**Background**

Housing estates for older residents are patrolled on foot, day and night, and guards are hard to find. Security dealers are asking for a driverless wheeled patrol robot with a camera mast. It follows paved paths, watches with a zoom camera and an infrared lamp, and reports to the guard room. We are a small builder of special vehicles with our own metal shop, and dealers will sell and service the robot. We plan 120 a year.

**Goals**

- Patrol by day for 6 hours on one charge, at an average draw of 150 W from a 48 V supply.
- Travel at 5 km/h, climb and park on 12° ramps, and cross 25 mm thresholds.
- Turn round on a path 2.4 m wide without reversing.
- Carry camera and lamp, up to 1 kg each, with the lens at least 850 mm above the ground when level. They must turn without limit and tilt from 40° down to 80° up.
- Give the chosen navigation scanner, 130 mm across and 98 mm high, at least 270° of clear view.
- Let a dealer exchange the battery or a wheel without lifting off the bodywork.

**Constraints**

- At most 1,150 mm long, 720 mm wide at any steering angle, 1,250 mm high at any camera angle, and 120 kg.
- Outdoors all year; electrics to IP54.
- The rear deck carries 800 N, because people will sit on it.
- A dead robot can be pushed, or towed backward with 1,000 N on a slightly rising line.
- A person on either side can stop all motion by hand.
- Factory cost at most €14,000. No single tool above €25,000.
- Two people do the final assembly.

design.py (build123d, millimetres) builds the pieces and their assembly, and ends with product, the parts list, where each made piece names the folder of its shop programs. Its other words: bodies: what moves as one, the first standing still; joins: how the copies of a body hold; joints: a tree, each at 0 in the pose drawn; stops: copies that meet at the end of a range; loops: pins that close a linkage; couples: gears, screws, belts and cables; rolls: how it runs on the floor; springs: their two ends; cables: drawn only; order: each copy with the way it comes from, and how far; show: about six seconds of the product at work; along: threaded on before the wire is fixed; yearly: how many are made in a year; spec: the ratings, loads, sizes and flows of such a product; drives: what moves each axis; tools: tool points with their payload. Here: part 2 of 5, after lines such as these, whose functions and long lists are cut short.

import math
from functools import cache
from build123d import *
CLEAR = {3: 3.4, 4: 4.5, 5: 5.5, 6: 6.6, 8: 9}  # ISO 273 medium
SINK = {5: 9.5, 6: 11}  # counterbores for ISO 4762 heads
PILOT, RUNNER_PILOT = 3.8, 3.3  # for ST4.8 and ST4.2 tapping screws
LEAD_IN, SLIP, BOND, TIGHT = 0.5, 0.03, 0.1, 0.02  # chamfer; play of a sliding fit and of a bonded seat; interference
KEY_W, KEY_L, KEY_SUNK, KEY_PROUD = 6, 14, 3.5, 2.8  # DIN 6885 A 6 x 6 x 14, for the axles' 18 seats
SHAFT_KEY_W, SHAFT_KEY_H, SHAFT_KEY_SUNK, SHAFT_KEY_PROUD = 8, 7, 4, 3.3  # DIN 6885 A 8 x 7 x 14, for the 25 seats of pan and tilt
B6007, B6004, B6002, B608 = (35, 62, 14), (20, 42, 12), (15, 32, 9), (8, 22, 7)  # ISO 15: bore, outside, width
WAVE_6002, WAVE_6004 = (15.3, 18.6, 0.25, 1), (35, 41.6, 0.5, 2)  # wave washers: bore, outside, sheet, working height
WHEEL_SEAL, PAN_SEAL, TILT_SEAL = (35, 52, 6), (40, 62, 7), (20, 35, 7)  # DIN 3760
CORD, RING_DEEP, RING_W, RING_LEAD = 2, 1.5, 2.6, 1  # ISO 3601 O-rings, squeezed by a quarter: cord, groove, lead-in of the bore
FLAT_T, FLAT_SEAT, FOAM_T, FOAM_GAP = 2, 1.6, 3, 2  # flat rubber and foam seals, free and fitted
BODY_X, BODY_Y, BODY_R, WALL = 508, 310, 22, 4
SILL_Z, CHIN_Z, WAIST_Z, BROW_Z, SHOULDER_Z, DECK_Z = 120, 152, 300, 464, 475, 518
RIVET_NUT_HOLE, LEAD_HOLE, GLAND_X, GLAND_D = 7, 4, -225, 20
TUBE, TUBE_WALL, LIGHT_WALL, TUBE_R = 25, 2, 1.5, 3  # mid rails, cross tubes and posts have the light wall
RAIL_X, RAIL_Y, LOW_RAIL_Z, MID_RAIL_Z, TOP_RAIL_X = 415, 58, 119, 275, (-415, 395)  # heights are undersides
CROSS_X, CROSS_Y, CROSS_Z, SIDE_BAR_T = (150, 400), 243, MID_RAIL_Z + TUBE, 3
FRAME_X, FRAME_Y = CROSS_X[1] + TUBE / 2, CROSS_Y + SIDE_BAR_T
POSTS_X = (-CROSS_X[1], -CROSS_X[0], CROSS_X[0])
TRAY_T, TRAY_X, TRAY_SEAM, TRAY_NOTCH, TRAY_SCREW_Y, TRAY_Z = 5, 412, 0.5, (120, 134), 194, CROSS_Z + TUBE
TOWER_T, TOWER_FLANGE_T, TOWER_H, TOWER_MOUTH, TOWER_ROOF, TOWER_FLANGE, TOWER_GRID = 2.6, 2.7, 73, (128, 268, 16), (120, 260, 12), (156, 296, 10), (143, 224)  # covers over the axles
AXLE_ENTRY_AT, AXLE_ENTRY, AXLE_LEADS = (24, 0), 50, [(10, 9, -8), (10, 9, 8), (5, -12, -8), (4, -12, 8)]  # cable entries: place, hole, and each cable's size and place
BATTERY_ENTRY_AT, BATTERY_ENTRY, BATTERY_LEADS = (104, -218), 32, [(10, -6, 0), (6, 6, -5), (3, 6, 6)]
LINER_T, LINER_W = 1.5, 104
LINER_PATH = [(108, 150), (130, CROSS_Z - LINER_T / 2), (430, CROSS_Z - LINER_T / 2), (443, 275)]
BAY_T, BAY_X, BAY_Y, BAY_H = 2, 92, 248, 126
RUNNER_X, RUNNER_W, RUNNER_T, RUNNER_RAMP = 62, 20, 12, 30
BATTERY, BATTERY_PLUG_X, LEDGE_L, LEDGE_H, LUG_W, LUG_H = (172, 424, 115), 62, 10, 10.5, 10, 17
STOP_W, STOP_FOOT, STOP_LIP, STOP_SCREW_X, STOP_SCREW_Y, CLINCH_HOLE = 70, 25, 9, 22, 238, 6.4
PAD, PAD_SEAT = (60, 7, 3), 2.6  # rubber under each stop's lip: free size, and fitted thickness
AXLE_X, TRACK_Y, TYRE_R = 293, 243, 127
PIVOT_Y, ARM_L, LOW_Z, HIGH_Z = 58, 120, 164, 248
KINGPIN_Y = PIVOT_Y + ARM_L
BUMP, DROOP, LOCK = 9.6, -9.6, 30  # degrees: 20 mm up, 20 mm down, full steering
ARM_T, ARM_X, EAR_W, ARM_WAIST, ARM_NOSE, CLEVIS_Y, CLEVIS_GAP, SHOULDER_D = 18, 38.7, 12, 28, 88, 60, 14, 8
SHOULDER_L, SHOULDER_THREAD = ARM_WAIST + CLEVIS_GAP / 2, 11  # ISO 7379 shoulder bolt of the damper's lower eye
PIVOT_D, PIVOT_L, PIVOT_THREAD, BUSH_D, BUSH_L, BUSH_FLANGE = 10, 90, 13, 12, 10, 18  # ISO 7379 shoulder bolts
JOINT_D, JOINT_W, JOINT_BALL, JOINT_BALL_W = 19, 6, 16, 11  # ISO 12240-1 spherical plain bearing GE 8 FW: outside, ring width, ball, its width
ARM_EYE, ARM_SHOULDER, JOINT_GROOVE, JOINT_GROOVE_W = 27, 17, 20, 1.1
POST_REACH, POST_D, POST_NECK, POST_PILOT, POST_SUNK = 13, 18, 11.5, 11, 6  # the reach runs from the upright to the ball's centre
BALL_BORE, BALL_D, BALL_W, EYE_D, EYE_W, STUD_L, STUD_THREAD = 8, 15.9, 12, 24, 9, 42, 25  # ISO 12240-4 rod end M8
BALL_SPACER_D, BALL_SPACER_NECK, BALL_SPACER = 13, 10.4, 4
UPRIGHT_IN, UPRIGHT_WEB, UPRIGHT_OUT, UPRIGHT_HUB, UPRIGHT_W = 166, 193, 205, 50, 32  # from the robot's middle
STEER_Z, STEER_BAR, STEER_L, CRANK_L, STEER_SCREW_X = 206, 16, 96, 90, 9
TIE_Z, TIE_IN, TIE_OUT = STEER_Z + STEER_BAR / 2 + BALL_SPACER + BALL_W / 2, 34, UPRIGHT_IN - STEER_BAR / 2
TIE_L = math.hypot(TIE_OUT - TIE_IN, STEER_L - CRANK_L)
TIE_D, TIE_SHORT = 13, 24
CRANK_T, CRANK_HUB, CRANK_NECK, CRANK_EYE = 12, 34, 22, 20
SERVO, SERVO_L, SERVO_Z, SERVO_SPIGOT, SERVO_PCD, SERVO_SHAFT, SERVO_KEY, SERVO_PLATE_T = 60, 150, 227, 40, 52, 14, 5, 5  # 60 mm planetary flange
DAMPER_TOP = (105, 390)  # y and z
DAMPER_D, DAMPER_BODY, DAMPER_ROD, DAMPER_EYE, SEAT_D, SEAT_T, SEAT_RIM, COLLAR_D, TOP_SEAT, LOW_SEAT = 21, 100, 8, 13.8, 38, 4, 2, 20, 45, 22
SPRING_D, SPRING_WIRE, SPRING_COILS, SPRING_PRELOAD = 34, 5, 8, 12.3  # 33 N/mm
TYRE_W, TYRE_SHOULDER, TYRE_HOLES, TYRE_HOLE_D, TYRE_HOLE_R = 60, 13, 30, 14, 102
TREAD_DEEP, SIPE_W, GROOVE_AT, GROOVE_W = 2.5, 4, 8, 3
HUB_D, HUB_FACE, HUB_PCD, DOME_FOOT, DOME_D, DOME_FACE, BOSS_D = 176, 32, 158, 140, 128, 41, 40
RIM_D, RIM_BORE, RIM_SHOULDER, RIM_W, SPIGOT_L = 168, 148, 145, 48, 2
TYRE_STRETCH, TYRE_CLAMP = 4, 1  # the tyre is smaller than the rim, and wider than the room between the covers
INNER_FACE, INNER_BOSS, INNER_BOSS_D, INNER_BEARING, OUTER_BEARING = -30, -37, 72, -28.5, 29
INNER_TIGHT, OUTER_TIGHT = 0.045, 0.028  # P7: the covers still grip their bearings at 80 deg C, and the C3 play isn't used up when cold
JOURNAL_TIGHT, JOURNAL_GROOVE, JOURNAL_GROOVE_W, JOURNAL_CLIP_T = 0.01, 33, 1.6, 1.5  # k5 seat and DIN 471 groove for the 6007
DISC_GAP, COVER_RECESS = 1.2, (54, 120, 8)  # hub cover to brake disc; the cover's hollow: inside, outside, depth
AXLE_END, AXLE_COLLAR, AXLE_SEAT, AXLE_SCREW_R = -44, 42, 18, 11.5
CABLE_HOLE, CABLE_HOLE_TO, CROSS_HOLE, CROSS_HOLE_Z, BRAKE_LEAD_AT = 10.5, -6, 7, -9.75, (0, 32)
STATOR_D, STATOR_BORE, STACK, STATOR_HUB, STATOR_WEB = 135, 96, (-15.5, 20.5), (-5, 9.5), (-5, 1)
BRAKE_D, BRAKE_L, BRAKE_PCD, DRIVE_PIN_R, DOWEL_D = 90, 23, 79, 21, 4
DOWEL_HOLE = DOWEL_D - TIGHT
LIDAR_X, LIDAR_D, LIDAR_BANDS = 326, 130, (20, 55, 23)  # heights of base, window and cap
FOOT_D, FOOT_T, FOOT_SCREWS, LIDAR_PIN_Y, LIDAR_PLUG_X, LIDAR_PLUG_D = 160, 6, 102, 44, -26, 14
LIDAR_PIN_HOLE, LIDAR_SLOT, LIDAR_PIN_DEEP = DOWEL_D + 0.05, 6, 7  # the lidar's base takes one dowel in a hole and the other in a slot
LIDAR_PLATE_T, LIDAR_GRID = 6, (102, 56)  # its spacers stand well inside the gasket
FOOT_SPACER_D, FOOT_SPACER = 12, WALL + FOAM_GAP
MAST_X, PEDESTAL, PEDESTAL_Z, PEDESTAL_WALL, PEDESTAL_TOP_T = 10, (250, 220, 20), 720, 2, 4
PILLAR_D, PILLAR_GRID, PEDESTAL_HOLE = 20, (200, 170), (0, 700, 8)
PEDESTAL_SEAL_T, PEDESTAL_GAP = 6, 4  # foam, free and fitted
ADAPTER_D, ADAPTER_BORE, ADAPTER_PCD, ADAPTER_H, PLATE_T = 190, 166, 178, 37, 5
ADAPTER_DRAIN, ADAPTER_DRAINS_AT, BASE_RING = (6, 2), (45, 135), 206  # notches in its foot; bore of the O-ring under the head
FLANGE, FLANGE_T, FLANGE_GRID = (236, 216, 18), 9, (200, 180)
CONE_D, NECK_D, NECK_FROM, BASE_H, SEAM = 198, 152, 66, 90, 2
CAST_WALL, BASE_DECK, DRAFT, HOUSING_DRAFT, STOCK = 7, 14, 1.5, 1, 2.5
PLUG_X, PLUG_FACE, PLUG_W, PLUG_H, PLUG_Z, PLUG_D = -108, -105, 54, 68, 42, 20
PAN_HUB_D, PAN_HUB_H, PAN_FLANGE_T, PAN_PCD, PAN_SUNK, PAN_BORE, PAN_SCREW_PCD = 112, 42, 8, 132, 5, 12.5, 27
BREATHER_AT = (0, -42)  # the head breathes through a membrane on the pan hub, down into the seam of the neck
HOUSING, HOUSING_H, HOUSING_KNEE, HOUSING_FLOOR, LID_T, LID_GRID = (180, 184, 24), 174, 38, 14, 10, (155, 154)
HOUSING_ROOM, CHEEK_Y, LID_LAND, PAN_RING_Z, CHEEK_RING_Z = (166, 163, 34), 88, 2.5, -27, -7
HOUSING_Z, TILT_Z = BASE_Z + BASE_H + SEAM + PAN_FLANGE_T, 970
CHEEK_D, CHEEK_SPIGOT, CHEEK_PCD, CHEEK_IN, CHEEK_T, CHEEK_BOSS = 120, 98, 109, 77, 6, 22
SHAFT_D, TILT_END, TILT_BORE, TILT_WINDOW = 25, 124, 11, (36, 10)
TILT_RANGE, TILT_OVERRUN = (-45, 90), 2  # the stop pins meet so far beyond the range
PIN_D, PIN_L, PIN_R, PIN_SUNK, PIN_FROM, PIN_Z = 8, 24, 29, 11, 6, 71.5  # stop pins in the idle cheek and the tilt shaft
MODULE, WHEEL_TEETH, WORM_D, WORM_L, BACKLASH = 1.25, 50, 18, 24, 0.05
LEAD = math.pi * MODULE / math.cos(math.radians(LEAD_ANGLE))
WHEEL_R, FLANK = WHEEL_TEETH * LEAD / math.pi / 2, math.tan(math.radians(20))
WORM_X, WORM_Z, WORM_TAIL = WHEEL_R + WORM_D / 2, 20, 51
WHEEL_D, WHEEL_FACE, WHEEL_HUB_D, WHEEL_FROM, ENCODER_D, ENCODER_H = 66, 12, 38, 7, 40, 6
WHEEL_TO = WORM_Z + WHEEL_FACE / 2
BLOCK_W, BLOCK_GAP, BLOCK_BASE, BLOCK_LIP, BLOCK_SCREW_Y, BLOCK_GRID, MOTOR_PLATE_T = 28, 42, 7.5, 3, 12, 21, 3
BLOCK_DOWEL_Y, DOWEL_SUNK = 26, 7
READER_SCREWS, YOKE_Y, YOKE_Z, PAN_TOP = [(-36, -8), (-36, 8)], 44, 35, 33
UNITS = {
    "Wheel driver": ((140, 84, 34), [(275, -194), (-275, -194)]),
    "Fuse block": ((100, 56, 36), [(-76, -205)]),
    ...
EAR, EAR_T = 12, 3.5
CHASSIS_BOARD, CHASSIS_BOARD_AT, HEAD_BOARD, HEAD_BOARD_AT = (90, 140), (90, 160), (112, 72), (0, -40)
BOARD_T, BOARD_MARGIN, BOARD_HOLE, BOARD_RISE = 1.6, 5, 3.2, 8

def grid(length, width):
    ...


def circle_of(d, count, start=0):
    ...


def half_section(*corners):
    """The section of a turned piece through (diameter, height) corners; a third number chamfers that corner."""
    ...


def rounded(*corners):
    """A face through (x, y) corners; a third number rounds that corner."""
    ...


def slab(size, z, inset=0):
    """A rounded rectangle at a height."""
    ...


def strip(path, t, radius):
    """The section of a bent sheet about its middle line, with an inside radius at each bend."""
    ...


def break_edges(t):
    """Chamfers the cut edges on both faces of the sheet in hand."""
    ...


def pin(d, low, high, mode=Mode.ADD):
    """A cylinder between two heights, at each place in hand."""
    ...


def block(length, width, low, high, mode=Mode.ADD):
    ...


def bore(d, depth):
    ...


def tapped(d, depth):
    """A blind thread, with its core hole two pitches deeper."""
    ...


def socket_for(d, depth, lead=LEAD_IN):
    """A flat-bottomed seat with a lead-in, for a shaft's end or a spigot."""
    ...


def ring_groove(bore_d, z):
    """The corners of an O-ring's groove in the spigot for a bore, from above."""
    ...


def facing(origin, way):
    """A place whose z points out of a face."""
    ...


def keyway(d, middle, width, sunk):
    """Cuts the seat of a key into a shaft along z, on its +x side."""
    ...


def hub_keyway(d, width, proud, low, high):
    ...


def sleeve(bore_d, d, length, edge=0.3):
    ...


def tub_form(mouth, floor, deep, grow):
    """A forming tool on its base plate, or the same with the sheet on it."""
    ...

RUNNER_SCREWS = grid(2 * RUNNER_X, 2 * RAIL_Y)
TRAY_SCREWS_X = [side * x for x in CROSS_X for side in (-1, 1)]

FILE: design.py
@cache
def make_liner():
    with BuildPart() as liner:
        extrude(Plane.XZ * strip(LINER_PATH, LINER_T, 2), LINER_W / 2, both=True)
        with Locations(*[(x, 0, CROSS_Z) for x in CROSS_X]):
            bore(CLEAR[5], LINER_T)
        break_edges(LINER_T)
    return liner.part


def unit_screws(name, x, y):
    length, width, _ = UNITS[name][0]
    return [(x + dx, y + dy) for dx, dy in (grid(length + EAR, width - 16) if length > 130 else [(-(length + EAR) / 2, 0), ((length + EAR) / 2, 0)])]


def board_holes(size):
    return grid(size[0] - 2 * BOARD_MARGIN, size[1] - 2 * BOARD_MARGIN)


def tray(side):
    with BuildPart() as plate:
        with BuildSketch():
            with Locations((0, side * (TRAY_SEAM / 2 + FRAME_Y) / 2)):
                Rectangle(2 * TRAY_X, FRAME_Y - TRAY_SEAM / 2)
            with Locations((-AXLE_X, 0), (AXLE_X, 0)):
                Rectangle(TRAY_NOTCH[0], 2 * TRAY_NOTCH[1], mode=Mode.SUBTRACT)
            fillet(vertices(), 8)
            with Locations(*[(x, 0) for x in POSTS_X]):
                RectangleRounded(TUBE + 1, 2 * RAIL_Y + TUBE + 8, 3, mode=Mode.SUBTRACT)  # passes the posts
            with Locations(*[(axle + x, y) for axle in (-AXLE_X, AXLE_X) for x, y in grid(*TOWER_GRID) if y * side > 0]):
                Circle(4 / 2, mode=Mode.SUBTRACT)  # M4
            with Locations(*[(x, side * TRAY_SCREW_Y) for x in TRAY_SCREWS_X]):
                Circle(5 / 2, mode=Mode.SUBTRACT)  # M5
            with Locations(*[p for name, (_, spots) in UNITS.items() for x, y in spots if y * side > 0 for p in unit_screws(name, x, y)]):
                Circle(4 / 2, mode=Mode.SUBTRACT)  # M4
            if side > 0:
                with Locations(CHASSIS_BOARD_AT), Locations(*board_holes(CHASSIS_BOARD)):
                    Circle(3 / 2, mode=Mode.SUBTRACT)  # M3
            else:
                with Locations(BATTERY_ENTRY_AT):
                    Circle(BATTERY_ENTRY / 2, mode=Mode.SUBTRACT)
        extrude(amount=TRAY_T)
    return plate.part


@cache
def make_power_tray():
    return tray(-1)


@cache
def make_computer_tray():
    return tray(1)


def tower_form(grow):
    return tub_form(TOWER_MOUTH, TOWER_ROOF, TOWER_H, grow)


@cache
def make_tower_cover():
    """Closes the trays over an axle's servo and dampers."""
    with BuildPart() as cover:
        add(tower_form(TOWER_T))
        extrude(slab(TOWER_FLANGE, 0), TOWER_FLANGE_T)  # the sheet thins least here
        add(tower_form(0), mode=Mode.SUBTRACT)
        extrude(slab(TOWER_FLANGE, -1), 2 * TOWER_H, mode=Mode.INTERSECT)
        with Locations(AXLE_ENTRY_AT):
            Hole(AXLE_ENTRY / 2)
        with Locations(*grid(*TOWER_GRID)):
            Hole(CLEAR[4] / 2)
    return cover.part


def cable_entry(d, wall, leads):
    """A grommet in a wall whose top is z = 0; it opens to take cables that have their plugs on, and is drawn shut"""
    with BuildPart() as entry:
        revolve(half_section((0, 3), (d + 6, 3, 1), (d + 6, 0), (d, 0), (d, -wall), (d + 3, -wall), (d - 1, -wall - 3), (0, -wall - 3)))
        for size, x, y in leads:
            with Locations((x, y)):
                Hole(size / 2)
    return entry.part


@cache
def make_axle_entry():
    return cable_entry(AXLE_ENTRY, TOWER_T, AXLE_LEADS)


@cache
def make_battery_entry():
    return cable_entry(BATTERY_ENTRY, TRAY_T, BATTERY_LEADS)


BAY_PATH = [(side * (BAY_X + BAY_T / 2), z) for side, z in ((-1, BAY_H), (-1, BAY_T / 2), (1, BAY_T / 2), (1, BAY_H))]
STOP_H, LEDGE_Y = RUNNER_T + LEDGE_H + PAD_SEAT, BATTERY[1] / 2 + LEDGE_L
STOP_PATH = [(STOP_FOOT, BAY_T / 2), (BAY_T / 2, BAY_T / 2), (BAY_T / 2, STOP_H + BAY_T / 2), (-STOP_LIP, STOP_H + BAY_T / 2)]


@cache
def make_battery_tray():
    with BuildPart() as bay:
        extrude(Plane.XZ * strip(BAY_PATH, BAY_T, BAY_T), BAY_Y, both=True)
        with Locations(*RUNNER_SCREWS):
            Hole(CLEAR[5] / 2)
        with Locations(*grid(2 * STOP_SCREW_X, 2 * STOP_SCREW_Y)):
            Hole(CLINCH_HOLE / 2)
    return bay.part


@cache
def make_runner():
    with BuildPart() as runner:
        with BuildSketch(Plane.YZ):
            Trapezoid(2 * BAY_Y, RUNNER_T, RUNNER_RAMP, align=(Align.CENTER, Align.MIN))
        extrude(amount=RUNNER_W / 2, both=True)
        with GridLocations(0, 2 * RAIL_Y, 1, 2):
            Hole(RUNNER_PILOT / 2)
    return runner.part


@cache
def make_battery_stop():
    with BuildPart() as stop:
        extrude(Plane.YZ * strip(STOP_PATH, BAY_T, BAY_T), STOP_W / 2, both=True)
        with BuildSketch(), Locations((0, STOP_SCREW_Y - LEDGE_Y)), GridLocations(2 * STOP_SCREW_X, 0, 2, 1):
            SlotCenterToCenter(3, CLEAR[5], 90)  # to set it tight against the battery
        extrude(amount=BAY_T, mode=Mode.SUBTRACT)
    return stop.part


@cache
def make_battery_pad():
    with BuildPart() as pad:
        block(*PAD[:2], -PAD[2], 0)
    return pad.part


@cache
def make_battery():
    length, width, high = BATTERY
    with BuildPart() as battery:
        block(length, width, 0, high)
        fillet(battery.edges().filter_by(Axis.Y), 5)
        block(length - 20, 2 * LEDGE_Y, 0, LEDGE_H)  # hold-down ledges
        with GridLocations(STOP_W + 0.4 + LUG_W, 0, 2, 1):
            block(LUG_W, 2 * LEDGE_Y, 0, LUG_H)  # each stop's lip lies between two lugs
        with Locations(Plane((0, -width / 2, high / 2 + 14), (0, 0, 1), (0, -1, 0))):
            block(80, 14, 0, 24)  # handle
            block(64, 14, 0, 18, Mode.SUBTRACT)
        with Locations((BATTERY_PLUG_X, -width / 2 - 12, 0)):
            block(44, 24, high - 50, high - 12)  # keyed plug for load and charger
    return battery.part


@cache
def unit(name, fins=0):
    """A cased unit with two mounting ears and a row of sockets on top."""
    length, width, high = UNITS[name][0]
    with BuildPart() as case:
        block(length + 2 * EAR, width, 0, EAR_T)
        block(length, width, 0, high)
        if fins:
            with GridLocations(length / (fins + 1), 0, fins, 1):
                block(length / (fins + 1) / 2, width, high - 8, high, Mode.SUBTRACT)
        block(length - 8, 14, high - 8, high + 8)
        with Locations(*unit_screws(name, 0, 0)):
            Hole(CLEAR[4] / 2)
    return case.part


def board(size):
    with BuildPart() as bare:
        with BuildSketch():
            RectangleRounded(*size, 3)
            with Locations(*board_holes(size)):
                Circle(BOARD_HOLE / 2, mode=Mode.SUBTRACT)
        extrude(amount=BOARD_T)
    return bare.part


@cache
def make_chassis_board():
    return board(CHASSIS_BOARD)


@cache
def make_head_board():
    return board(HEAD_BOARD)


# ---------------------------------------------------------------- suspension and steering


@cache
def make_wishbone():
    """Pivots about x; the ball joint is pressed into its eye from -z, the upright's side."""
    back, ear, half = -ARM_T / 2, ARM_X - EAR_W, CLEVIS_GAP / 2
    side = [(half, CLEVIS_Y + 14, 5), (half, CLEVIS_Y - 7, 10), (ear, 15, 10), (ear, back, 1), (ARM_X, back, 1), (ARM_X, 9, 12),
            (ARM_WAIST, CLEVIS_Y - 14, 8), (ARM_WAIST, CLEVIS_Y + 9, 8), (ARM_EYE / 2, ARM_NOSE + 6, 20), (ARM_EYE / 2, ARM_L)]
    with BuildPart() as arm:
        extrude(rounded(*side, *((-c[0], *c[1:]) for c in reversed(side))), ARM_T / 2, both=True)
        with Locations((0, ARM_L)):
            Cylinder(ARM_EYE / 2, ARM_T)
            for low, high in ((-ARM_T, -JOINT_BALL_W / 2), (JOINT_BALL_W / 2, ARM_T)):
                block(2 * ARM_X, 2 * (ARM_L - ARM_NOSE), low, high, Mode.SUBTRACT)
            Hole(ARM_SHOULDER / 2)
            pin(JOINT_GROOVE, -JOINT_W / 2 - JOINT_GROOVE_W, -JOINT_W / 2, Mode.SUBTRACT)
        with Locations(facing((0, ARM_L, -JOINT_BALL_W / 2), (0, 0, -1))):
            add(socket_for(JOINT_D - TIGHT / 2, (JOINT_BALL_W + JOINT_W) / 2, 0.3), mode=Mode.SUBTRACT)
        with Locations(*[facing((way * ARM_X, 0, 0), (way, 0, 0)) for way in (-1, 1)]):
            CounterSinkHole(BUSH_D / 2, BUSH_D / 2 + LEAD_IN, EAR_W, 90)
        with Locations(facing((ARM_WAIST, CLEVIS_Y, 0), (1, 0, 0))):
            bore(SHOULDER_D, ARM_WAIST)
            bore(6, 2 * ARM_WAIST)  # M6
    return arm.part


@cache
def make_joint_ring():
    with BuildPart() as ring:
        revolve(half_section((0, -JOINT_W / 2), (JOINT_D, -JOINT_W / 2, 0.3), (JOINT_D, JOINT_W / 2, 0.3), (0, JOINT_W / 2)))
        Sphere(JOINT_BALL / 2 + 0.03, mode=Mode.SUBTRACT)
    return ring.part


def joint_ball(d, width):
    with BuildPart() as ball:
        Sphere(d / 2)
        Box(d, d, width, mode=Mode.INTERSECT)
        Hole((BALL_BORE + SLIP) / 2)
    return ball.part


@cache
def make_joint_ball():
    return joint_ball(JOINT_BALL, JOINT_BALL_W)


POST_H = POST_REACH - JOINT_BALL_W / 2


@cache
def make_ball_post():
    """Pressed into the upright, it carries a ball joint and leaves it 16 degrees of tilt."""
    with BuildPart() as post:
        revolve(half_section((BALL_BORE + 0.2, -POST_SUNK), (POST_PILOT + 2 * TIGHT, -POST_SUNK, LEAD_IN), (POST_PILOT + 2 * TIGHT, 0), (POST_D, 0), (POST_D, 1), (POST_NECK, POST_H), (BALL_BORE + 0.2, POST_H)))
    return post.part


@cache
def make_bush():
    with BuildPart() as bush:
        revolve(half_section((PIVOT_D + 0.04, 1 - BUSH_L), (BUSH_D, 1 - BUSH_L, LEAD_IN), (BUSH_D, 0), (BUSH_FLANGE, 0), (BUSH_FLANGE, 1, LEAD_IN), (PIVOT_D + 0.04, 1)))
    return bush.part


@cache
def make_rod_end():
    """The ball's bore runs along z and the stud along -y."""
    with BuildPart() as eye:
        Cylinder(EYE_D / 2, EYE_W)
        chamfer(eye.edges().filter_by(GeomType.CIRCLE), 1.2)
        with Locations(facing((0, 0, 0), (0, -1, 0))):
            pin(8, EYE_D / 2 - 2, STUD_L)
        Sphere(BALL_D / 2 + 0.03, mode=Mode.SUBTRACT)
    return eye.part


@cache
def make_rod_end_ball():
    return joint_ball(BALL_D, BALL_W)


@cache
def make_ball_spacer():
    """Its narrow end meets the ball of a rod end, and leaves it 14 degrees of tilt."""
    with BuildPart() as spacer:
        revolve(half_section((BALL_BORE + 0.2, 0), (BALL_SPACER_D, 0), (BALL_SPACER_D, 1.5), (BALL_SPACER_NECK, BALL_SPACER), (BALL_BORE + 0.2, BALL_SPACER)))
    return spacer.part


@cache
def make_damper_spacer():
    """Its spigot is pressed into the damper's upper eye, and is the eye's bush."""
    far, spigot = ARM_X + 1 - DAMPER_EYE / 2, 0.4 - DAMPER_EYE / 2
    with BuildPart() as spacer:
        revolve(half_section((PIVOT_D + 0.2, spigot), (BUSH_D + 0.08, spigot, 0.3), (BUSH_D + 0.08, 0), (15, 0), (15, far, LEAD_IN), (PIVOT_D + 0.2, far, LEAD_IN)))
    return spacer.part


AXLE_SCREWS = circle_of(2 * AXLE_SCREW_R, 2, 60) + circle_of(2 * AXLE_SCREW_R, 2, 120)


@cache
def make_upright():
    """The wheel's axis is z, pointing outward from the face that meets the motor; y is up."""
    low, high = (z - TYRE_R for z in (LOW_Z + POST_REACH, HIGH_Z - POST_REACH))
    deep, web = UPRIGHT_OUT - UPRIGHT_IN, UPRIGHT_OUT - UPRIGHT_WEB
    with BuildPart() as upright:
        with BuildSketch():
            Circle(UPRIGHT_HUB / 2)
            with Locations((0, high / 2)):
                RectangleRounded(UPRIGHT_W, high, 3)
            fillet(vertices().filter_by(lambda v: 0 < v.Y < UPRIGHT_HUB / 2), 10)
        extrude(amount=-deep)
        with Locations((0, low - UPRIGHT_HUB)):
            block(2 * UPRIGHT_HUB, 2 * UPRIGHT_HUB, -deep, -web, Mode.SUBTRACT)
        add(socket_for(B6007[0] + 2 * SLIP, UPRIGHT_OUT - TRACK_Y - AXLE_END), mode=Mode.SUBTRACT)
        with Locations(*AXLE_SCREWS):
            bore(CLEAR[6], web)
        with BuildSketch():
            SlotCenterPoint((UPRIGHT_HUB / 2, 0), (0, 0), CABLE_HOLE)  # the wheel's cable is laid in from the side, with its plug on
        extrude(amount=-web, mode=Mode.SUBTRACT)
        with Locations(facing((0, low, KINGPIN_Y - UPRIGHT_OUT), (0, -1, 0)), facing((0, high, KINGPIN_Y - UPRIGHT_OUT), (0, 1, 0))):
            CounterSinkHole(POST_PILOT / 2, POST_PILOT / 2 + LEAD_IN, POST_SUNK + 1, 90)
            bore(POST_PILOT - 0.2, POST_SUNK + 1.5)
            tapped(8, 23.5)
        with Locations(*[facing((x, STEER_Z - TYRE_R, -deep), (0, 0, -1)) for x in (-STEER_SCREW_X, STEER_SCREW_X)]):
            tapped(6, 16)
    return upright.part


@cache
def make_steering_arm():
    with BuildPart() as arm:
        with Locations(((STEER_L + 12 - UPRIGHT_W / 2) / 2, 0, 0)):
            Box(STEER_L + 12 + UPRIGHT_W / 2, STEER_BAR, STEER_BAR)
        with Locations((STEER_L, 0, 0)):
            Hole(8 / 2)  # M8
        with Locations(*[facing((x, 0, 0), (0, 1, 0)) for x in (-STEER_SCREW_X, STEER_SCREW_X)]):
            Hole(CLEAR[6] / 2)
    return arm.part


@cache
def make_tie_rod():
    half = TIE_L / 2 - TIE_SHORT
    with BuildPart() as rod:
        revolve(half_section((0, -half), (TIE_D, -half, 0.3), (TIE_D, half, 0.3), (0, half)))
        with Locations(*[facing((0, 0, way * half), (0, 0, way)) for way in (-1, 1)]):
            tapped(8, 22)
    return rod.part


@cache
def make_crank():
    """The arm points along -x, the keyway and its set screw along +x."""
    side = [(0, CRANK_NECK / 2), (20 - CRANK_L, CRANK_NECK / 2, 10), (CRANK_EYE / 2 - CRANK_L, TIE_IN + CRANK_EYE / 2, 8), (-CRANK_L - CRANK_EYE / 2, TIE_IN + CRANK_EYE / 2, 8)]
    with BuildPart() as crank:
        with BuildSketch():
            add(rounded(*side, *((c[0], -c[1], *c[2:]) for c in reversed(side))))
            Circle(CRANK_HUB / 2)
            with Locations((-CRANK_L, -TIE_IN), (-CRANK_L, TIE_IN)):
                Circle(8 / 2, mode=Mode.SUBTRACT)  # M8
        extrude(amount=-CRANK_T)
        CounterSinkHole(SERVO_SHAFT / 2, SERVO_SHAFT / 2 + LEAD_IN, CRANK_T, 90)
        hub_keyway(SERVO_SHAFT, SERVO_KEY, 2.3, -CRANK_T, 0)
        with Locations(facing((CRANK_HUB / 2, 0, -CRANK_T / 2), (1, 0, 0))):
            bore(5, CRANK_HUB / 2)  # M5
    return crank.part


SERVO_SOCKET_X = AXLE_ENTRY_AT[0] + AXLE_LEADS[2][1]


@cache
def make_servo():
    with BuildPart() as servo:
        pin(SERVO_SPIGOT, -3, 0)
        pin(SERVO, 0, 62)  # gearbox
        with BuildSketch(Plane.XY.offset(62)):
            RectangleRounded(SERVO, SERVO, 6)
        extrude(amount=SERVO_L - 70)  # motor, encoder and driver
        with Locations((SERVO_SOCKET_X, 0)):
            block(14, 32, SERVO_L - 8, SERVO_L)  # sockets
        pin(SERVO_SHAFT + 0.1, -3, 12, Mode.SUBTRACT)
        with Locations(*circle_of(SERVO_PCD, 4, 45)):
            pin(5, 0, 10, Mode.SUBTRACT)
    return servo.part


@cache
def make_servo_shaft():
    with BuildPart() as shaft:
        revolve(half_section((0, -28), (SERVO_SHAFT - 0.02, -28, LEAD_IN), (SERVO_SHAFT - 0.02, 11.9), (0, 11.9)))
        with Locations((SERVO_SHAFT / 2 - 0.5, 0, 0)):
            block(SERVO_KEY, SERVO_KEY - 0.02, -26, -8)
    return shaft.part


def damper_length(swing):
    a = math.radians(swing)
    return math.dist(DAMPER_TOP, (PIVOT_Y + CLEVIS_Y * math.cos(a), HIGH_Z + CLEVIS_Y * math.sin(a)))


DAMPER_L = damper_length(0)
DAMPER_IN, DAMPER_OUT = DAMPER_L - damper_length(BUMP), damper_length(DROOP) - DAMPER_L
SPRING_L = DAMPER_L - TOP_SEAT - LOW_SEAT - SEAT_T


@cache
def make_damper_body():
    """Hangs from its eye along -z."""
    with BuildPart() as body:
        revolve(half_section((0, -6), (10, -6), (10, -12), (DAMPER_D, -12, 2), (DAMPER_D, 8 - TOP_SEAT), (SEAT_D, 8 - TOP_SEAT, 1), (SEAT_D, -TOP_SEAT), (DAMPER_D, -TOP_SEAT),
                             (DAMPER_D, -DAMPER_BODY), (DAMPER_ROD + 0.06, -DAMPER_BODY), (DAMPER_ROD + 0.06, 12 - DAMPER_BODY), (17, 12 - DAMPER_BODY), (17, -20), (0, -20)))
        with Locations(Rot(0, 90, 0)):
            Cylinder(9, DAMPER_EYE)
            Cylinder(BUSH_D / 2, 20, mode=Mode.SUBTRACT)
    return body.part


@cache
def make_damper_rod():
    """Stands on its eye along +z; the piston ends the droop."""
    piston = DAMPER_L - DAMPER_BODY + 12 + DAMPER_OUT
    with BuildPart() as rod:
        revolve(half_section((0, 5), (10, 5), (10, LOW_SEAT - 5), (COLLAR_D, LOW_SEAT - 3), (COLLAR_D, LOW_SEAT), (DAMPER_ROD, LOW_SEAT), (DAMPER_ROD, piston), (16.94, piston), (16.94, piston + 10), (0, piston + 10)))
        with Locations(Rot(0, 90, 0)):
            Cylinder(8, DAMPER_EYE)
            Cylinder(SHOULDER_D / 2 + 0.02, 20, mode=Mode.SUBTRACT)
    return rod.part


@cache
def make_damper_buffer():
    return sleeve(DAMPER_ROD, DAMPER_D, DAMPER_L - DAMPER_BODY - DAMPER_IN - LOW_SEAT - SEAT_T, 1)


@cache
def make_spring_seat():
    with BuildPart() as seat:
        revolve(half_section((0, 0), (COLLAR_D + 0.1, 0), (COLLAR_D + 0.1, -SEAT_RIM, 0.3), (SEAT_D, -SEAT_RIM, 1), (SEAT_D, SEAT_T, LEAD_IN), (0, SEAT_T)))
        with BuildSketch(), Locations((SEAT_D / 2, 0)):
            SlotCenterToCenter(SEAT_D, DAMPER_ROD + 0.3)
        extrude(amount=SEAT_T, both=True, mode=Mode.SUBTRACT)
    return seat.part


@cache
def make_spring():
    with BuildPart() as spring:
        pin(SPRING_D, 0, SPRING_L)
        Hole(SPRING_D / 2 - SPRING_WIRE)
    return spring.part


def shoulder_bolt(d, length, thread_d, thread_l, head, high, key):  # ISO 7379
    with BuildPart() as bolt:
        revolve(half_section((0, -length - thread_l), (thread_d, -length - thread_l, 0.6), (thread_d, -length), (d - SLIP, -length, 0.3), (d - SLIP, 0), (head, 0), (head, high, 0.5), (0, high)))
        extrude(Plane.XY.offset(2) * Face(Wire.make_polygon(circle_of(key / math.cos(math.pi / 6), 6))), high, mode=Mode.SUBTRACT)
    return bolt.part


@cache
def make_shoulder_screw():
    return shoulder_bolt(SHOULDER_D, SHOULDER_L, 6, SHOULDER_THREAD, 13, 5.5, 4)


@cache
def make_pivot_bolt():
    return shoulder_bolt(PIVOT_D, PIVOT_L, 8, PIVOT_THREAD, 16, 7, 5)


# ---------------------------------------------------------------- wheel with hub motor

HUB_SCREWS = circle_of(HUB_PCD, 6)
DRIVE_PINS = circle_of(2 * DRIVE_PIN_R, 2, 90)
BRAKE_SCREWS = circle_of(BRAKE_PCD, 3, 60)


@cache
def make_tyre():
    """To change a worn tyre, the outer hub cover comes off and a new one is stretched onto the rim; the covers clamp it."""
    foot = (RIM_W + TYRE_CLAMP) / 2
    side = [((RIM_D - TYRE_STRETCH) / 2, foot), (HUB_D / 2 + 0.3, foot), (HUB_D / 2 + 2, TYRE_W / 2, 2), (TYRE_R, TYRE_W / 2, TYRE_SHOULDER)]
    with BuildPart() as tyre:
        revolve(Plane.XZ * rounded(*side, *((c[0], -c[1], *c[2:]) for c in reversed(side))))
        for z in (-GROOVE_AT, GROOVE_AT):
            revolve(half_section((2 * (TYRE_R - TREAD_DEEP), z - GROOVE_W / 2), (2 * TYRE_R + 2, z - GROOVE_W / 2), (2 * TYRE_R + 2, z + GROOVE_W / 2), (2 * (TYRE_R - TREAD_DEEP), z + GROOVE_W / 2)), mode=Mode.SUBTRACT)
        with Locations(*circle_of(2 * TYRE_HOLE_R, TYRE_HOLES)):
            Hole(TYRE_HOLE_D / 2)
        for start, low, high in ((0, GROOVE_AT, TYRE_W), (180 / TYRE_HOLES, -TYRE_W, -GROOVE_AT)):
            with PolarLocations(TYRE_R, TYRE_HOLES, start):
                block(2 * TREAD_DEEP + 2, SIPE_W, low, high, Mode.SUBTRACT)
    return tyre.part


@cache
def make_rim():
    with BuildPart() as rim:
        revolve(half_section((RIM_SHOULDER, -RIM_W / 2, LEAD_IN), (RIM_D, -RIM_W / 2, LEAD_IN), (RIM_D, RIM_W / 2, LEAD_IN), (RIM_BORE, RIM_W / 2, LEAD_IN), (RIM_BORE, STACK[0]), (RIM_SHOULDER, STACK[0])))
        with Locations(*[facing((x, y, way * RIM_W / 2), (0, 0, way)) for x, y in HUB_SCREWS for way in (-1, 1)]):
            tapped(5, 12)
    return rim.part


@cache
def make_hub_cover():
    seat, spigot, floor = RIM_W / 2, RIM_BORE - 2 * SLIP, OUTER_BEARING + B6002[2]
    with BuildPart() as cover:
        revolve(half_section((0, DOME_FACE + 1), (BOSS_D, DOME_FACE + 1, 0.5), (BOSS_D, DOME_FACE), (DOME_D, DOME_FACE, 1), (DOME_FOOT, HUB_FACE), (HUB_D, HUB_FACE, 1), (HUB_D, seat, LEAD_IN), (spigot, seat),
                             (spigot, seat - SPIGOT_L, LEAD_IN), (spigot - 8, seat - SPIGOT_L), (DOME_D, OUTER_BEARING), (B6002[1] - OUTER_TIGHT, OUTER_BEARING, LEAD_IN), (B6002[1] - OUTER_TIGHT, floor), (25, floor), (25, floor + 1), (0, floor + 1)))
        inside, outside, deep = COVER_RECESS
        revolve(half_section((inside, OUTER_BEARING), (outside, OUTER_BEARING), (outside, OUTER_BEARING + deep), (inside, OUTER_BEARING + deep)), mode=Mode.SUBTRACT)
        with Locations((0, 0, HUB_FACE)), Locations(*HUB_SCREWS):
            bore(SINK[5], 5)
            bore(CLEAR[5], HUB_FACE - seat)
        with Locations(*[facing((x, y, OUTER_BEARING), (0, 0, -1)) for x, y in DRIVE_PINS]):
            bore(DOWEL_HOLE, 7)
            bore(DOWEL_D - 0.2, 8)
    return cover.part

@cache
def make_inner_cover():
    seat, spigot, top = -RIM_W / 2, RIM_SHOULDER - 2 * SLIP, INNER_BEARING + B6007[2]
    with BuildPart() as cover:
        revolve(half_section((WHEEL_SEAL[1], INNER_BOSS, LEAD_IN), (INNER_BOSS_D, INNER_BOSS, 1), (INNER_BOSS_D + 12, INNER_FACE), (HUB_D, INNER_FACE, 1), (HUB_D, seat, LEAD_IN), (spigot, seat),
                             (spigot, seat + SPIGOT_L, LEAD_IN), (INNER_BOSS_D, seat + SPIGOT_L), (INNER_BOSS_D, top, LEAD_IN), (B6007[1] - INNER_TIGHT, top, LEAD_IN), (B6007[1] - INNER_TIGHT, INNER_BEARING), (WHEEL_SEAL[1], INNER_BEARING)))
        with Locations(*HUB_SCREWS):
            Hole(CLEAR[5] / 2)
    return cover.part


AXLE_KEY = sum(STATOR_HUB) / 2 + 0.1


@cache
def make_axle():
    """The inner bearing, between collar and circlip, locates the wheel both ways. The outer one slides on its journal against a wave washer,
    and would meet its shoulder before the hub cover could touch the brake."""
    tight, groove = B6007[0] + JOURNAL_TIGHT, INNER_BEARING - JOURNAL_GROOVE_W
    journal, shoulder = B6002[0] - SLIP / 2, OUTER_BEARING - WAVE_6002[3]
    collar, seat, clip, tip = INNER_BEARING + B6007[2], AXLE_SEAT - SLIP, STATOR_HUB[1], OUTER_BEARING + B6002[2] - 0.5
    with BuildPart() as axle:
        revolve(half_section((0, AXLE_END), (B6007[0], AXLE_END, 0.8), (B6007[0], groove), (JOURNAL_GROOVE, groove), (JOURNAL_GROOVE, INNER_BEARING), (tight, INNER_BEARING), (tight, collar),
                             (AXLE_COLLAR, collar), (AXLE_COLLAR, STATOR_HUB[0], 0.3), (seat, STATOR_HUB[0]), (seat, clip), (AXLE_SEAT - 1, clip),
                             (AXLE_SEAT - 1, clip + 1.3), (seat, clip + 1.3), (seat, shoulder), (journal, shoulder), (journal, tip, LEAD_IN), (0, tip)))
        with Locations(*[facing((x, y, AXLE_END), (0, 0, -1)) for x, y in AXLE_SCREWS]):
            tapped(6, 16)
        pin(CABLE_HOLE, AXLE_END, CABLE_HOLE_TO, Mode.SUBTRACT)
        with Locations(facing((0, 0, CROSS_HOLE_Z), (0, 1, 0))):
            Hole(CROSS_HOLE / 2)  # the phases leave on one side, the other leads on the other
        keyway(seat, AXLE_KEY, KEY_W, KEY_SUNK)
    return axle.part


@cache
def make_stator():
    with BuildPart() as stator:
        pin(STATOR_D, *STACK)
        with PolarLocations((STATOR_D + STATOR_BORE) / 4, 27):
            block((STATOR_D - STATOR_BORE) / 2 - 5, 9.5, STACK[0] - 5, STACK[1] + 5)  # coils
        Hole(STATOR_BORE / 2)
        pin(STATOR_BORE, *STATOR_WEB)
        pin(AXLE_COLLAR, *STATOR_HUB)
        pin(AXLE_SEAT, *STACK, Mode.SUBTRACT)
        revolve(half_section((0, STATOR_HUB[0]), (AXLE_SEAT + 1, STATOR_HUB[0]), (0, STATOR_HUB[0] + (AXLE_SEAT + 1) / 2)), mode=Mode.SUBTRACT)
        hub_keyway(AXLE_SEAT, KEY_W, KEY_PROUD, *STACK)
        with Locations(*BRAKE_SCREWS):
            Hole(4 / 2)  # M4
        with Locations(BRAKE_LEAD_AT):
            Hole(LEAD_HOLE / 2)
    return stator.part


@cache
def make_magnet_ring():
    with BuildPart() as ring:
        pin(RIM_BORE - BOND, *STACK)
        Hole(STATOR_D / 2 + 0.6)
        with PolarLocations(STATOR_D / 2, 30):
            block(7, 1.2, *STACK, Mode.SUBTRACT)
    return ring.part


@cache
def make_brake():
    with BuildPart() as brake:
        revolve(half_section((AXLE_COLLAR + 1, 0), (BRAKE_D, 0), (BRAKE_D, BRAKE_L), (53, BRAKE_L), (53, BRAKE_L - 2.3), (71, BRAKE_L - 2.3), (71, BRAKE_L - 5.7), (AXLE_COLLAR + 1, BRAKE_L - 5.7)))
        with Locations(*BRAKE_SCREWS):
            Hole(CLEAR[4] / 2)
    return brake.part


@cache
def make_brake_disc():  # its two discs are drawn as one
    top = OUTER_BEARING - STATOR_WEB[1] - DISC_GAP
    with BuildPart() as disc:
        revolve(half_section((24, BRAKE_L - 5.5), (70, BRAKE_L - 5.5), (70, BRAKE_L - 2.5), (51, BRAKE_L - 2.5), (51, top), (24, top)))
        with Locations((0, 0, top)), Locations(*DRIVE_PINS):
            CounterSinkHole(DOWEL_D / 2 + 0.03, DOWEL_D / 2 + LEAD_IN, 7, 90)
    return disc.part


@cache
def make_wheel_encoder_ring():
    return sleeve(INNER_BOSS_D + BOND, INNER_BOSS_D + 10, 7)


@cache
def make_wheel_encoder_head():
    with BuildPart() as head:
        block(16, 12, -9, 0)
    return head.part


# ---------------------------------------------------------------- lidar and pedestal


@cache
def make_lidar_foot():
    with BuildPart() as foot:
        pin(FOOT_D, 0, FOOT_T)
        Hole(CLEAR[6] / 2)
        with Locations(*grid(FOOT_SCREWS, FOOT_SCREWS)):
            Hole(CLEAR[5] / 2)
        with Locations((0, -LIDAR_PIN_Y), (0, LIDAR_PIN_Y)):
            Hole(DOWEL_HOLE / 2)
        with Locations((LIDAR_PLUG_X, 0)):
            Hole((LIDAR_PLUG_D + 2) / 2)
    return foot.part


@cache
def make_lidar_plate():  # stands on the spacers and presses the gasket on the deck
    with BuildPart() as plate:
        pin(FOOT_D, 0, LIDAR_PLATE_T)
        Hole(13 / 2)  # for the head of the lidar's screw
        with Locations(*grid(FOOT_SCREWS, FOOT_SCREWS)):
            Hole(5 / 2)  # M5
        with Locations((LIDAR_PLUG_X, 0)):
            Hole((LIDAR_PLUG_D + 2) / 2)
        with Locations((0, 0, LIDAR_PLATE_T)), Locations(*grid(*LIDAR_GRID)):
            CounterSinkHole(CLEAR[5] / 2, 11.2 / 2, LIDAR_PLATE_T, 90)
    return plate.part


@cache
def make_lidar_gasket():
    with BuildPart() as gasket:
        pin(FOOT_D - 2, 0, FOAM_T)
        with Locations(*grid(*LIDAR_GRID)):
            Hole((FOOT_SPACER_D - 0.5) / 2)
        with Locations((LIDAR_PLUG_X, 0)):
            Hole((LIDAR_PLUG_D - 1) / 2)
    return gasket.part


@cache
def make_foot_spacer():  # passes the deck, so that the screws don't bear on plastic
    return sleeve(CLEAR[5], FOOT_SPACER_D, FOOT_SPACER)


@cache
def make_lidar_base():
    with BuildPart() as base:
        revolve(half_section((0, 0), (LIDAR_D, 0, 1), (LIDAR_D, LIDAR_BANDS[0], 0.5), (0, LIDAR_BANDS[0])))
        pin(6, 0, 9, Mode.SUBTRACT)  # M6
        with BuildSketch():
            with Locations((0, -LIDAR_PIN_Y)):
                Circle(LIDAR_PIN_HOLE / 2)
            with Locations((0, LIDAR_PIN_Y)):
                SlotOverall(LIDAR_SLOT, LIDAR_PIN_HOLE, 90)
        extrude(amount=LIDAR_PIN_DEEP, mode=Mode.SUBTRACT)
        with Locations((LIDAR_PLUG_X, 0)):
            pin(LIDAR_PLUG_D, -FOOT_T - LIDAR_PLATE_T - FOOT_SPACER, 0)
    return base.part


@cache
def make_lidar_window():
    with BuildPart() as window:
        pin(LIDAR_D - 1, 0, LIDAR_BANDS[1])
    return window.part


@cache
def make_lidar_cap():
    with BuildPart() as cap:
        pin(LIDAR_D, 0, LIDAR_BANDS[2])
        fillet(cap.edges().group_by(Axis.Z)[-1], 5)
    return cap.part


PILLAR_L = PEDESTAL_Z - PEDESTAL_TOP_T - DECK_Z + WALL
WRAP_Z = DECK_Z + PEDESTAL_GAP
WRAP_X, WRAP_Y = ((size - PEDESTAL_WALL) / 2 for size in PEDESTAL[:2])
WRAP_PATH = [(-WRAP_X, -0.1), (-WRAP_X, -WRAP_Y), (WRAP_X, -WRAP_Y), (WRAP_X, WRAP_Y), (-WRAP_X, WRAP_Y), (-WRAP_X, 0.1)]
ADAPTER_SCREWS = circle_of(ADAPTER_PCD, 4)


@cache
def make_pillar():
    with BuildPart() as pillar:
        revolve(half_section((0, 0), (PILLAR_D, 0, LEAD_IN), (PILLAR_D, PILLAR_L, LEAD_IN), (0, PILLAR_L)))
        with Locations(facing((0, 0, 0), (0, 0, -1)), (0, 0, PILLAR_L)):
            tapped(8, 19)
    return pillar.part


@cache
def make_pedestal_wrap():
    with BuildPart() as wrap:
        extrude(strip(WRAP_PATH, PEDESTAL_WALL, PEDESTAL[2] - PEDESTAL_WALL), PEDESTAL_Z - PEDESTAL_TOP_T - WRAP_Z)
        with Locations(facing((PEDESTAL[0] / 2, PEDESTAL_HOLE[0], PEDESTAL_HOLE[1] - WRAP_Z), (1, 0, 0))):
            bore(PEDESTAL_HOLE[2], PEDESTAL_WALL)  # vent
    return wrap.part


@cache
def make_pedestal_top():
    """A closed roof, welded tight all round; its eight screws have O-rings under their heads."""
    with BuildPart() as top:
        with BuildSketch():
            RectangleRounded(*PEDESTAL)
            with Locations(*grid(*PILLAR_GRID)):
                Circle(CLEAR[8] / 2, mode=Mode.SUBTRACT)
            with Locations(*ADAPTER_SCREWS):
                Circle(CLEAR[5] / 2, mode=Mode.SUBTRACT)
        extrude(amount=PEDESTAL_TOP_T)
    return top.part


@cache
def make_pedestal_seal():
    with BuildPart() as seal_:
        with BuildSketch():
            RectangleRounded(PEDESTAL[0] + 4, PEDESTAL[1] + 4, PEDESTAL[2] + 2)
            RectangleRounded(PEDESTAL[0] - 16, PEDESTAL[1] - 16, PEDESTAL[2] - 8, mode=Mode.SUBTRACT)
        extrude(amount=PEDESTAL_SEAL_T)
    return seal_.part


@cache
def make_vent_membrane():
    with BuildPart() as vent:
        pin(20, 0, 0.3)
    return vent.part


@cache
def make_adapter():
    with BuildPart() as adapter:
        add(sleeve(ADAPTER_BORE, ADAPTER_D, ADAPTER_H, LEAD_IN))
        with Locations(*[facing((x, y, z), (0, 0, way)) for x, y in ADAPTER_SCREWS for z, way in ((0, -1), (ADAPTER_H, 1))]):
            tapped(5, 13)
        with Locations(*[Rot(0, 0, angle) * Pos(ADAPTER_PCD / 2, 0) for angle in ADAPTER_DRAINS_AT]):
            block(ADAPTER_D - ADAPTER_BORE, ADAPTER_DRAIN[0], 0, ADAPTER_DRAIN[1], Mode.SUBTRACT)  # what seeps in runs out again
    return adapter.part


@cache
def make_base_plate():
    with BuildPart() as plate:
        with BuildSketch():
            RectangleRounded(*FLANGE)
            with Locations(*grid(*FLANGE_GRID)):
                Circle(CLEAR[6] / 2, mode=Mode.SUBTRACT)
        extrude(amount=-PLATE_T)
        with Locations(*ADAPTER_SCREWS):
            CounterSinkHole(CLEAR[5] / 2, 11.2 / 2, PLATE_T, 90)
        revolve(half_section((BASE_RING, 0), (BASE_RING + 2 * RING_W, 0), (BASE_RING + 2 * RING_W, -RING_DEEP), (BASE_RING, -RING_DEEP)), mode=Mode.SUBTRACT)
    return plate.part


# ---------------------------------------------------------------- pan-tilt head

LEAN = math.tan(math.radians(DRAFT))
PAN_SCREWS, HOUSING_SCREWS, CHEEK_SCREWS = circle_of(PAN_SCREW_PCD, 4, 45), circle_of(PAN_PCD, 6), circle_of(CHEEK_PCD, 6, 30)
BLOCK_SCREWS = [(WORM_X, -BLOCK_SCREW_Y), (WORM_X, BLOCK_SCREW_Y)]
BLOCK_DOWELS = [(WORM_X - (BLOCK_W + DOWEL_D) / 2, side * BLOCK_DOWEL_Y) for side in (-1, 1)]  # the block lies against them: they set the centre distance
PIN_MEETS = math.degrees(math.asin(PIN_D / PIN_R)) + TILT_OVERRUN
STOP_PINS = [circle_of(2 * PIN_R, 1, -angle)[0] for angle in (TILT_RANGE[0] - PIN_MEETS, TILT_RANGE[1] + PIN_MEETS)]
NECK_ROOT, PLUG_BOSS, PLUG_BOSS_AT = NECK_D + 2 * LEAN * (BASE_H - NECK_FROM), (-2 * PLUG_X - 90, PLUG_W, 14), Pos(-45, 0)


def dowel_holes():
    with Locations(*BLOCK_DOWELS):
        bore(DOWEL_HOLE, DOWEL_SUNK)
        bore(DOWEL_D - 0.2, DOWEL_SUNK + 1)


def base_outside(stock):
    """The outside of the head's base, with so much stock on its two machined faces."""
    low, top = -stock, BASE_H + stock
    with BuildPart() as base:
        loft([PLUG_BOSS_AT * slab(PLUG_BOSS, z, LEAN * z) for z in (1, PLUG_H)], ruled=True)
        fillet(base.edges().group_by(Axis.Z)[-1], 3)
        revolve(Plane.XZ * rounded((0, 1), (CONE_D / 2 + 3, 1), (NECK_ROOT / 2, NECK_FROM, 30), (NECK_D / 2 - LEAN * stock, top), (0, top)))
        fillet(base.edges(Select.NEW).filter_by(lambda edge: edge.center().Z > FLANGE_T), 3)
        loft([slab(FLANGE, low, LEAN * low), slab(FLANGE, FLANGE_T, LEAN * FLANGE_T)], ruled=True)
        fillet(base.edges().filter_by_position(Axis.Z, FLANGE_T, FLANGE_T), 2)
    return base.part


def base_room():
    """Its cored hollow."""
    roof = BASE_H - BASE_DECK - 1
    with BuildPart() as room:
        loft([PLUG_BOSS_AT * slab(PLUG_BOSS, z, inset) for z, inset in ((-STOCK, CAST_WALL + 1), (PLUG_H - CAST_WALL, CAST_WALL + 3))], ruled=True)
        fillet(room.edges().group_by(Axis.Z)[-1], 3)
        revolve(Plane.XZ * rounded((0, -STOCK), (CONE_D / 2 - 3.5, -STOCK), (NECK_ROOT / 2 - CAST_WALL - 3, roof, 8), (0, roof)))
    return room.part


@cache
def make_head_base():
    with BuildPart() as base:
        add(base_outside(0))
        add(base_room(), mode=Mode.SUBTRACT)
        with Locations((0, 0, BASE_H)):
            add(socket_for(PAN_SEAL[0] + 2 * SLIP, PAN_SUNK), mode=Mode.SUBTRACT)
            bore(PAN_BORE, BASE_DECK)
            with Locations(*PAN_SCREWS):
                bore(CLEAR[5], BASE_DECK)
        pin(PAN_SEAL[0], 0, BASE_H - BASE_DECK + 1, Mode.SUBTRACT)  # seat of the screw heads
        with Locations(*grid(*FLANGE_GRID)):
            Hole(CLEAR[6] / 2)
        with Locations(facing((PLUG_FACE, 0, PLUG_Z), (-1, 0, 0))):
            pin(PLUG_D + 6, 0, 5, Mode.SUBTRACT)
            bore(PLUG_D, 12)  # M20 x 1.5
    return base.part


@cache
def make_head_socket():
    with BuildPart() as socket:
        revolve(half_section((0, -9), (PLUG_D, -9, LEAD_IN), (PLUG_D, 0), (PLUG_D + 5, 0), (PLUG_D + 5, 5, LEAD_IN), (PLUG_D, 5), (PLUG_D, 16, LEAD_IN), (0, 16)))
    return socket.part


@cache
def make_head_plug():
    with BuildPart() as plug:
        revolve(half_section((PLUG_D, 0), (25, 0, 1), (25, 18, 1), (22, 18), (22, 58, 1), (0, 58), (0, 10.5), (PLUG_D, 10.5)))
    return plug.part


@cache
def make_plug_boot():
    with BuildPart() as boot:
        ribs = [corner for z in range(4, 40, 6) for corner in ((25 - z / 5, z), (22 - z / 5, z), (22 - z / 5, z + 2), (25 - z / 5, z + 2))]
        revolve(half_section((11, 0), (25, 0, 1), *ribs, (16, 46), (11, 46)))
    return boot.part


@cache
def make_pan_shaft():  # heights from the top of the pan hub
    foot, shoulder, seat = -PAN_HUB_H - SEAM - PAN_SUNK, -3 - 2 * B6007[2], SHAFT_D - SLIP
    with BuildPart() as shaft:
        revolve(half_section((PAN_BORE, foot), (PAN_SEAL[0], foot, LEAD_IN), (PAN_SEAL[0], shoulder, 0.8), (B6007[0], shoulder), (B6007[0], -3.5, LEAD_IN), (seat, -3.5),
                             (seat, WHEEL_TO - 3), (SHAFT_D - 2.3, WHEEL_TO - 3), (SHAFT_D - 2.3, WHEEL_TO - 0.5), (SHAFT_D, WHEEL_TO - 0.5), (SHAFT_D, PAN_TOP, 1), (PAN_BORE, PAN_TOP)))
        with Locations(*[facing((x, y, foot), (0, 0, -1)) for x, y in PAN_SCREWS]):
            tapped(5, 13)
        keyway(seat, WHEEL_FROM + KEY_L / 2 + 1, SHAFT_KEY_W, SHAFT_KEY_SUNK)
    return shaft.part


@cache
def make_pan_washer():
    return sleeve(SHAFT_D + 0.1, 42, 4)


@cache
def make_pan_nut():  # DIN 981 KM5
    with BuildPart() as nut_:
        revolve(half_section((SHAFT_D, 0), (38, 0, 1.7), (38, 7, LEAD_IN), (SHAFT_D, 7)))
        with PolarLocations(38 / 2, 4):
            block(4, 5, 0, 7, Mode.SUBTRACT)
    return nut_.part


@cache
def make_pan_hub():  # heights from its top; only the rim of its flange shows
    low, groove = -PAN_HUB_H, -3 - 2 * B6007[2]
    with BuildPart() as hub:
        revolve(half_section((54, 0), (PAN_HUB_D - 2 * SLIP, 0, 1), *ring_groove(PAN_HUB_D, PAN_RING_Z), (PAN_HUB_D - 2 * SLIP, low + PAN_FLANGE_T), (NECK_D, low + PAN_FLANGE_T, 0.3),
                             (NECK_D, low, LEAD_IN), (B6007[1], low, LEAD_IN), (B6007[1], groove - 2.15), (65, groove - 2.15), (65, groove), (B6007[1], groove), (B6007[1], -3), (54, -3)))
        for spots, sunk in ((HOUSING_SCREWS, 5), (BLOCK_SCREWS, PAN_HUB_H - 12)):
            with Locations(*spots):
                pin(SINK[5], low, low + sunk, Mode.SUBTRACT)
                Hole(CLEAR[5] / 2)
        with Locations(*READER_SCREWS):
            tapped(3, 7)
        with Locations((0, YOKE_Y)):
            tapped(4, 8)
        with Locations(BREATHER_AT):
            Hole(CLEAR[5] / 2)
        dowel_holes()
    return hub.part


def drafted(size, z):
    """A section of the housing, which narrows from its rim downward."""
    return slab(size, z, (HOUSING_H - z) * math.tan(math.radians(HOUSING_DRAFT)))


def housing_outside(stock):
    """The outside of the turning housing, with so much stock on its two machined faces."""
    flare = (NECK_D + 1, NECK_D + 1, NECK_D / 2 - 3)
    with BuildPart() as housing:
        loft([*([slab(flare, -stock, LEAN * stock)] if stock else []), slab(flare, 0), drafted(HOUSING, HOUSING_KNEE), drafted(HOUSING, HOUSING_H + stock)], ruled=True)
    return housing.part


def housing_room():
    """Its cored hollow."""
    with BuildPart() as room:
        loft([slab((NECK_D - 8, NECK_D - 10, 62), HOUSING_FLOOR), drafted(HOUSING_ROOM, HOUSING_KNEE + 3), drafted(HOUSING_ROOM, HOUSING_H + STOCK)], ruled=True)
        fillet(room.edges().group_by(Axis.Z)[0], 3)
    return room.part


@cache
def make_housing():
    with BuildPart() as housing:
        add(housing_outside(0))
        add(housing_room(), mode=Mode.SUBTRACT)
        with Locations(facing((0, 0, 0), (0, 0, -1))):
            add(socket_for(PAN_HUB_D, HOUSING_FLOOR + 1, RING_LEAD), mode=Mode.SUBTRACT)
        with Locations(*[facing((x, y, 0), (0, 0, -1)) for x, y in HOUSING_SCREWS]):
            bore(5, HOUSING_FLOOR + 1)  # M5
        with Locations((0, 0, HOUSING_H)), Locations(*grid(*LID_GRID)):
            tapped(4, 12)
        with Locations(*[Plane((0, way * CHEEK_Y, TILT_Z - HOUSING_Z), (1, 0, 0), (0, way, 0)) for way in (-1, 1)]):
            pin(CHEEK_D + 1, 0, 5, Mode.SUBTRACT)
            add(socket_for(CHEEK_SPIGOT, 14, RING_LEAD), mode=Mode.SUBTRACT)
            with Locations(*CHEEK_SCREWS):
                bore(4, 14)  # M4
    return housing.part


@cache
def make_lid():
    with BuildPart() as lid:
        extrude(slab(HOUSING, 0), LID_T)
        fillet(lid.edges().group_by(Axis.Z)[-1], 6)
        extrude(slab(HOUSING, 0, LID_LAND) - slab(HOUSING_ROOM, 0, 2), FLAT_SEAT, mode=Mode.SUBTRACT)  # the gasket's seat
        with Locations((0, 0, LID_T)), Locations(*grid(*LID_GRID)):
            bore(8, 4)
            bore(CLEAR[4], LID_T)
        with Locations(*[facing((HEAD_BOARD_AT[0] + x, HEAD_BOARD_AT[1] + y, 0), (0, 0, -1)) for x, y in board_holes(HEAD_BOARD)]):
            tapped(3, 7)
    return lid.part


@cache
def make_lid_gasket():
    with BuildPart() as gasket:
        extrude(slab(HOUSING, 0, LID_LAND + 0.5) - slab(HOUSING_ROOM, 0), FLAT_T)
        with Locations(*grid(*LID_GRID)):
            Hole(CLEAR[4] / 2)
    return gasket.part


def cheek(driven):
    """Bearing cover of the tilt shaft; z points into the housing from its inner face. The idle one's bearing slides, against a wave washer."""
    flange = CHEEK_IN - CHEEK_Y
    seat, bearing = (B6004[1] - TIGHT, -1 - B6004[2]) if driven else (B6004[1] + TIGHT, -B6004[2] - WAVE_6004[3])
    with BuildPart() as cover:
        revolve(half_section((seat, 0, LEAD_IN), (CHEEK_SPIGOT - 2 * SLIP, 0, 1), *ring_groove(CHEEK_SPIGOT, CHEEK_RING_Z), (CHEEK_SPIGOT - 2 * SLIP, flange), (CHEEK_D, flange),
                             (CHEEK_D, flange - CHEEK_T, 1), (46, flange - CHEEK_T), (46, -CHEEK_BOSS, 1), (TILT_SEAL[1], -CHEEK_BOSS, LEAD_IN), (TILT_SEAL[1], bearing), (seat, bearing)))
        with Locations(*CHEEK_SCREWS):
            Hole(CLEAR[4] / 2)
        if driven:
            with Locations(*BLOCK_SCREWS):
                pin(SINK[5], flange - CHEEK_T, -12, Mode.SUBTRACT)
                Hole(CLEAR[5] / 2)
            with Locations(*READER_SCREWS):
                tapped(3, 7)
            dowel_holes()
        else:
            with Locations(*STOP_PINS):
                bore(PIN_D - TIGHT, PIN_SUNK)
                with Locations((0, 0, -PIN_SUNK)):
                    Cone(0, PIN_D / 2 - 0.1, 0.3 * PIN_D, align=(Align.CENTER, Align.CENTER, Align.MAX), mode=Mode.SUBTRACT)  # the drill's point
    return cover.part


@cache
def make_drive_cheek():
    return cheek(True)


@cache
def make_idle_cheek():
    return cheek(False)


@cache
def make_tilt_shaft():  # the wheel sits toward -z
    shoulder, clip, seat = CHEEK_IN + 1, WHEEL_TO - CHEEK_IN, SHAFT_D - SLIP
    with BuildPart() as shaft:
        revolve(half_section((TILT_BORE, -TILT_END), (B6004[0], -TILT_END, 0.8), (B6004[0], -shoulder), (seat, -shoulder, LEAD_IN), (seat, clip), (23.9, clip), (23.9, clip + 1.3), (SHAFT_D, clip + 1.3),
                             (SHAFT_D, CHEEK_IN, LEAD_IN), (B6004[0], CHEEK_IN), (B6004[0], TILT_END, 0.8), (TILT_BORE, TILT_END)))
        keyway(seat, WHEEL_FROM + KEY_L / 2 + 1 - CHEEK_IN, SHAFT_KEY_W, SHAFT_KEY_SUNK)
        with BuildSketch(Plane((0, 0, TILT_WINDOW[0] / 2), (0, 0, 1), (1, 0, 0))):
            SlotOverall(*TILT_WINDOW)  # the pods' cables go in here
        extrude(amount=SHAFT_D, mode=Mode.SUBTRACT)
        with Locations(*[(B6004[0] - 1, 0, way * (TILT_END - 6)) for way in (-1, 1)]):
            Box(B6004[0], B6004[0], 8, mode=Mode.SUBTRACT)  # flats for the set screws
        with Locations(facing((-SHAFT_D / 2, 0, PIN_Z), (-1, 0, 0))):
            bore(PIN_D - TIGHT, SHAFT_D / 2)
    return shaft.part


WORM_ROOT, WORM_TIP = WORM_D - 2.5 * MODULE, WORM_D + 2 * MODULE
WORM_GAP = LEAD / 2 - 2.5 * MODULE * FLANK  # width of the groove's floor


def wheel_flank(r, h, side):
    """The point of a tooth gap's flank at a radius, h above the worm's axis: the furthest that the thread reaches as it rolls through."""
    def reach(a):
        x = WORM_X - r * math.cos(a)
        half_thread = LEAD / 4 + BACKLASH / 2 - (math.hypot(x, h) - WORM_D / 2) * FLANK
        return side * (a - (r * math.sin(a) - LEAD * math.atan2(h, x) / 2 / math.pi) / WHEEL_R) + half_thread / WHEEL_R

    a = side * max(reach(math.radians(k / 4)) for k in range(-100, 101))
    return r * math.cos(a), r * math.sin(a)
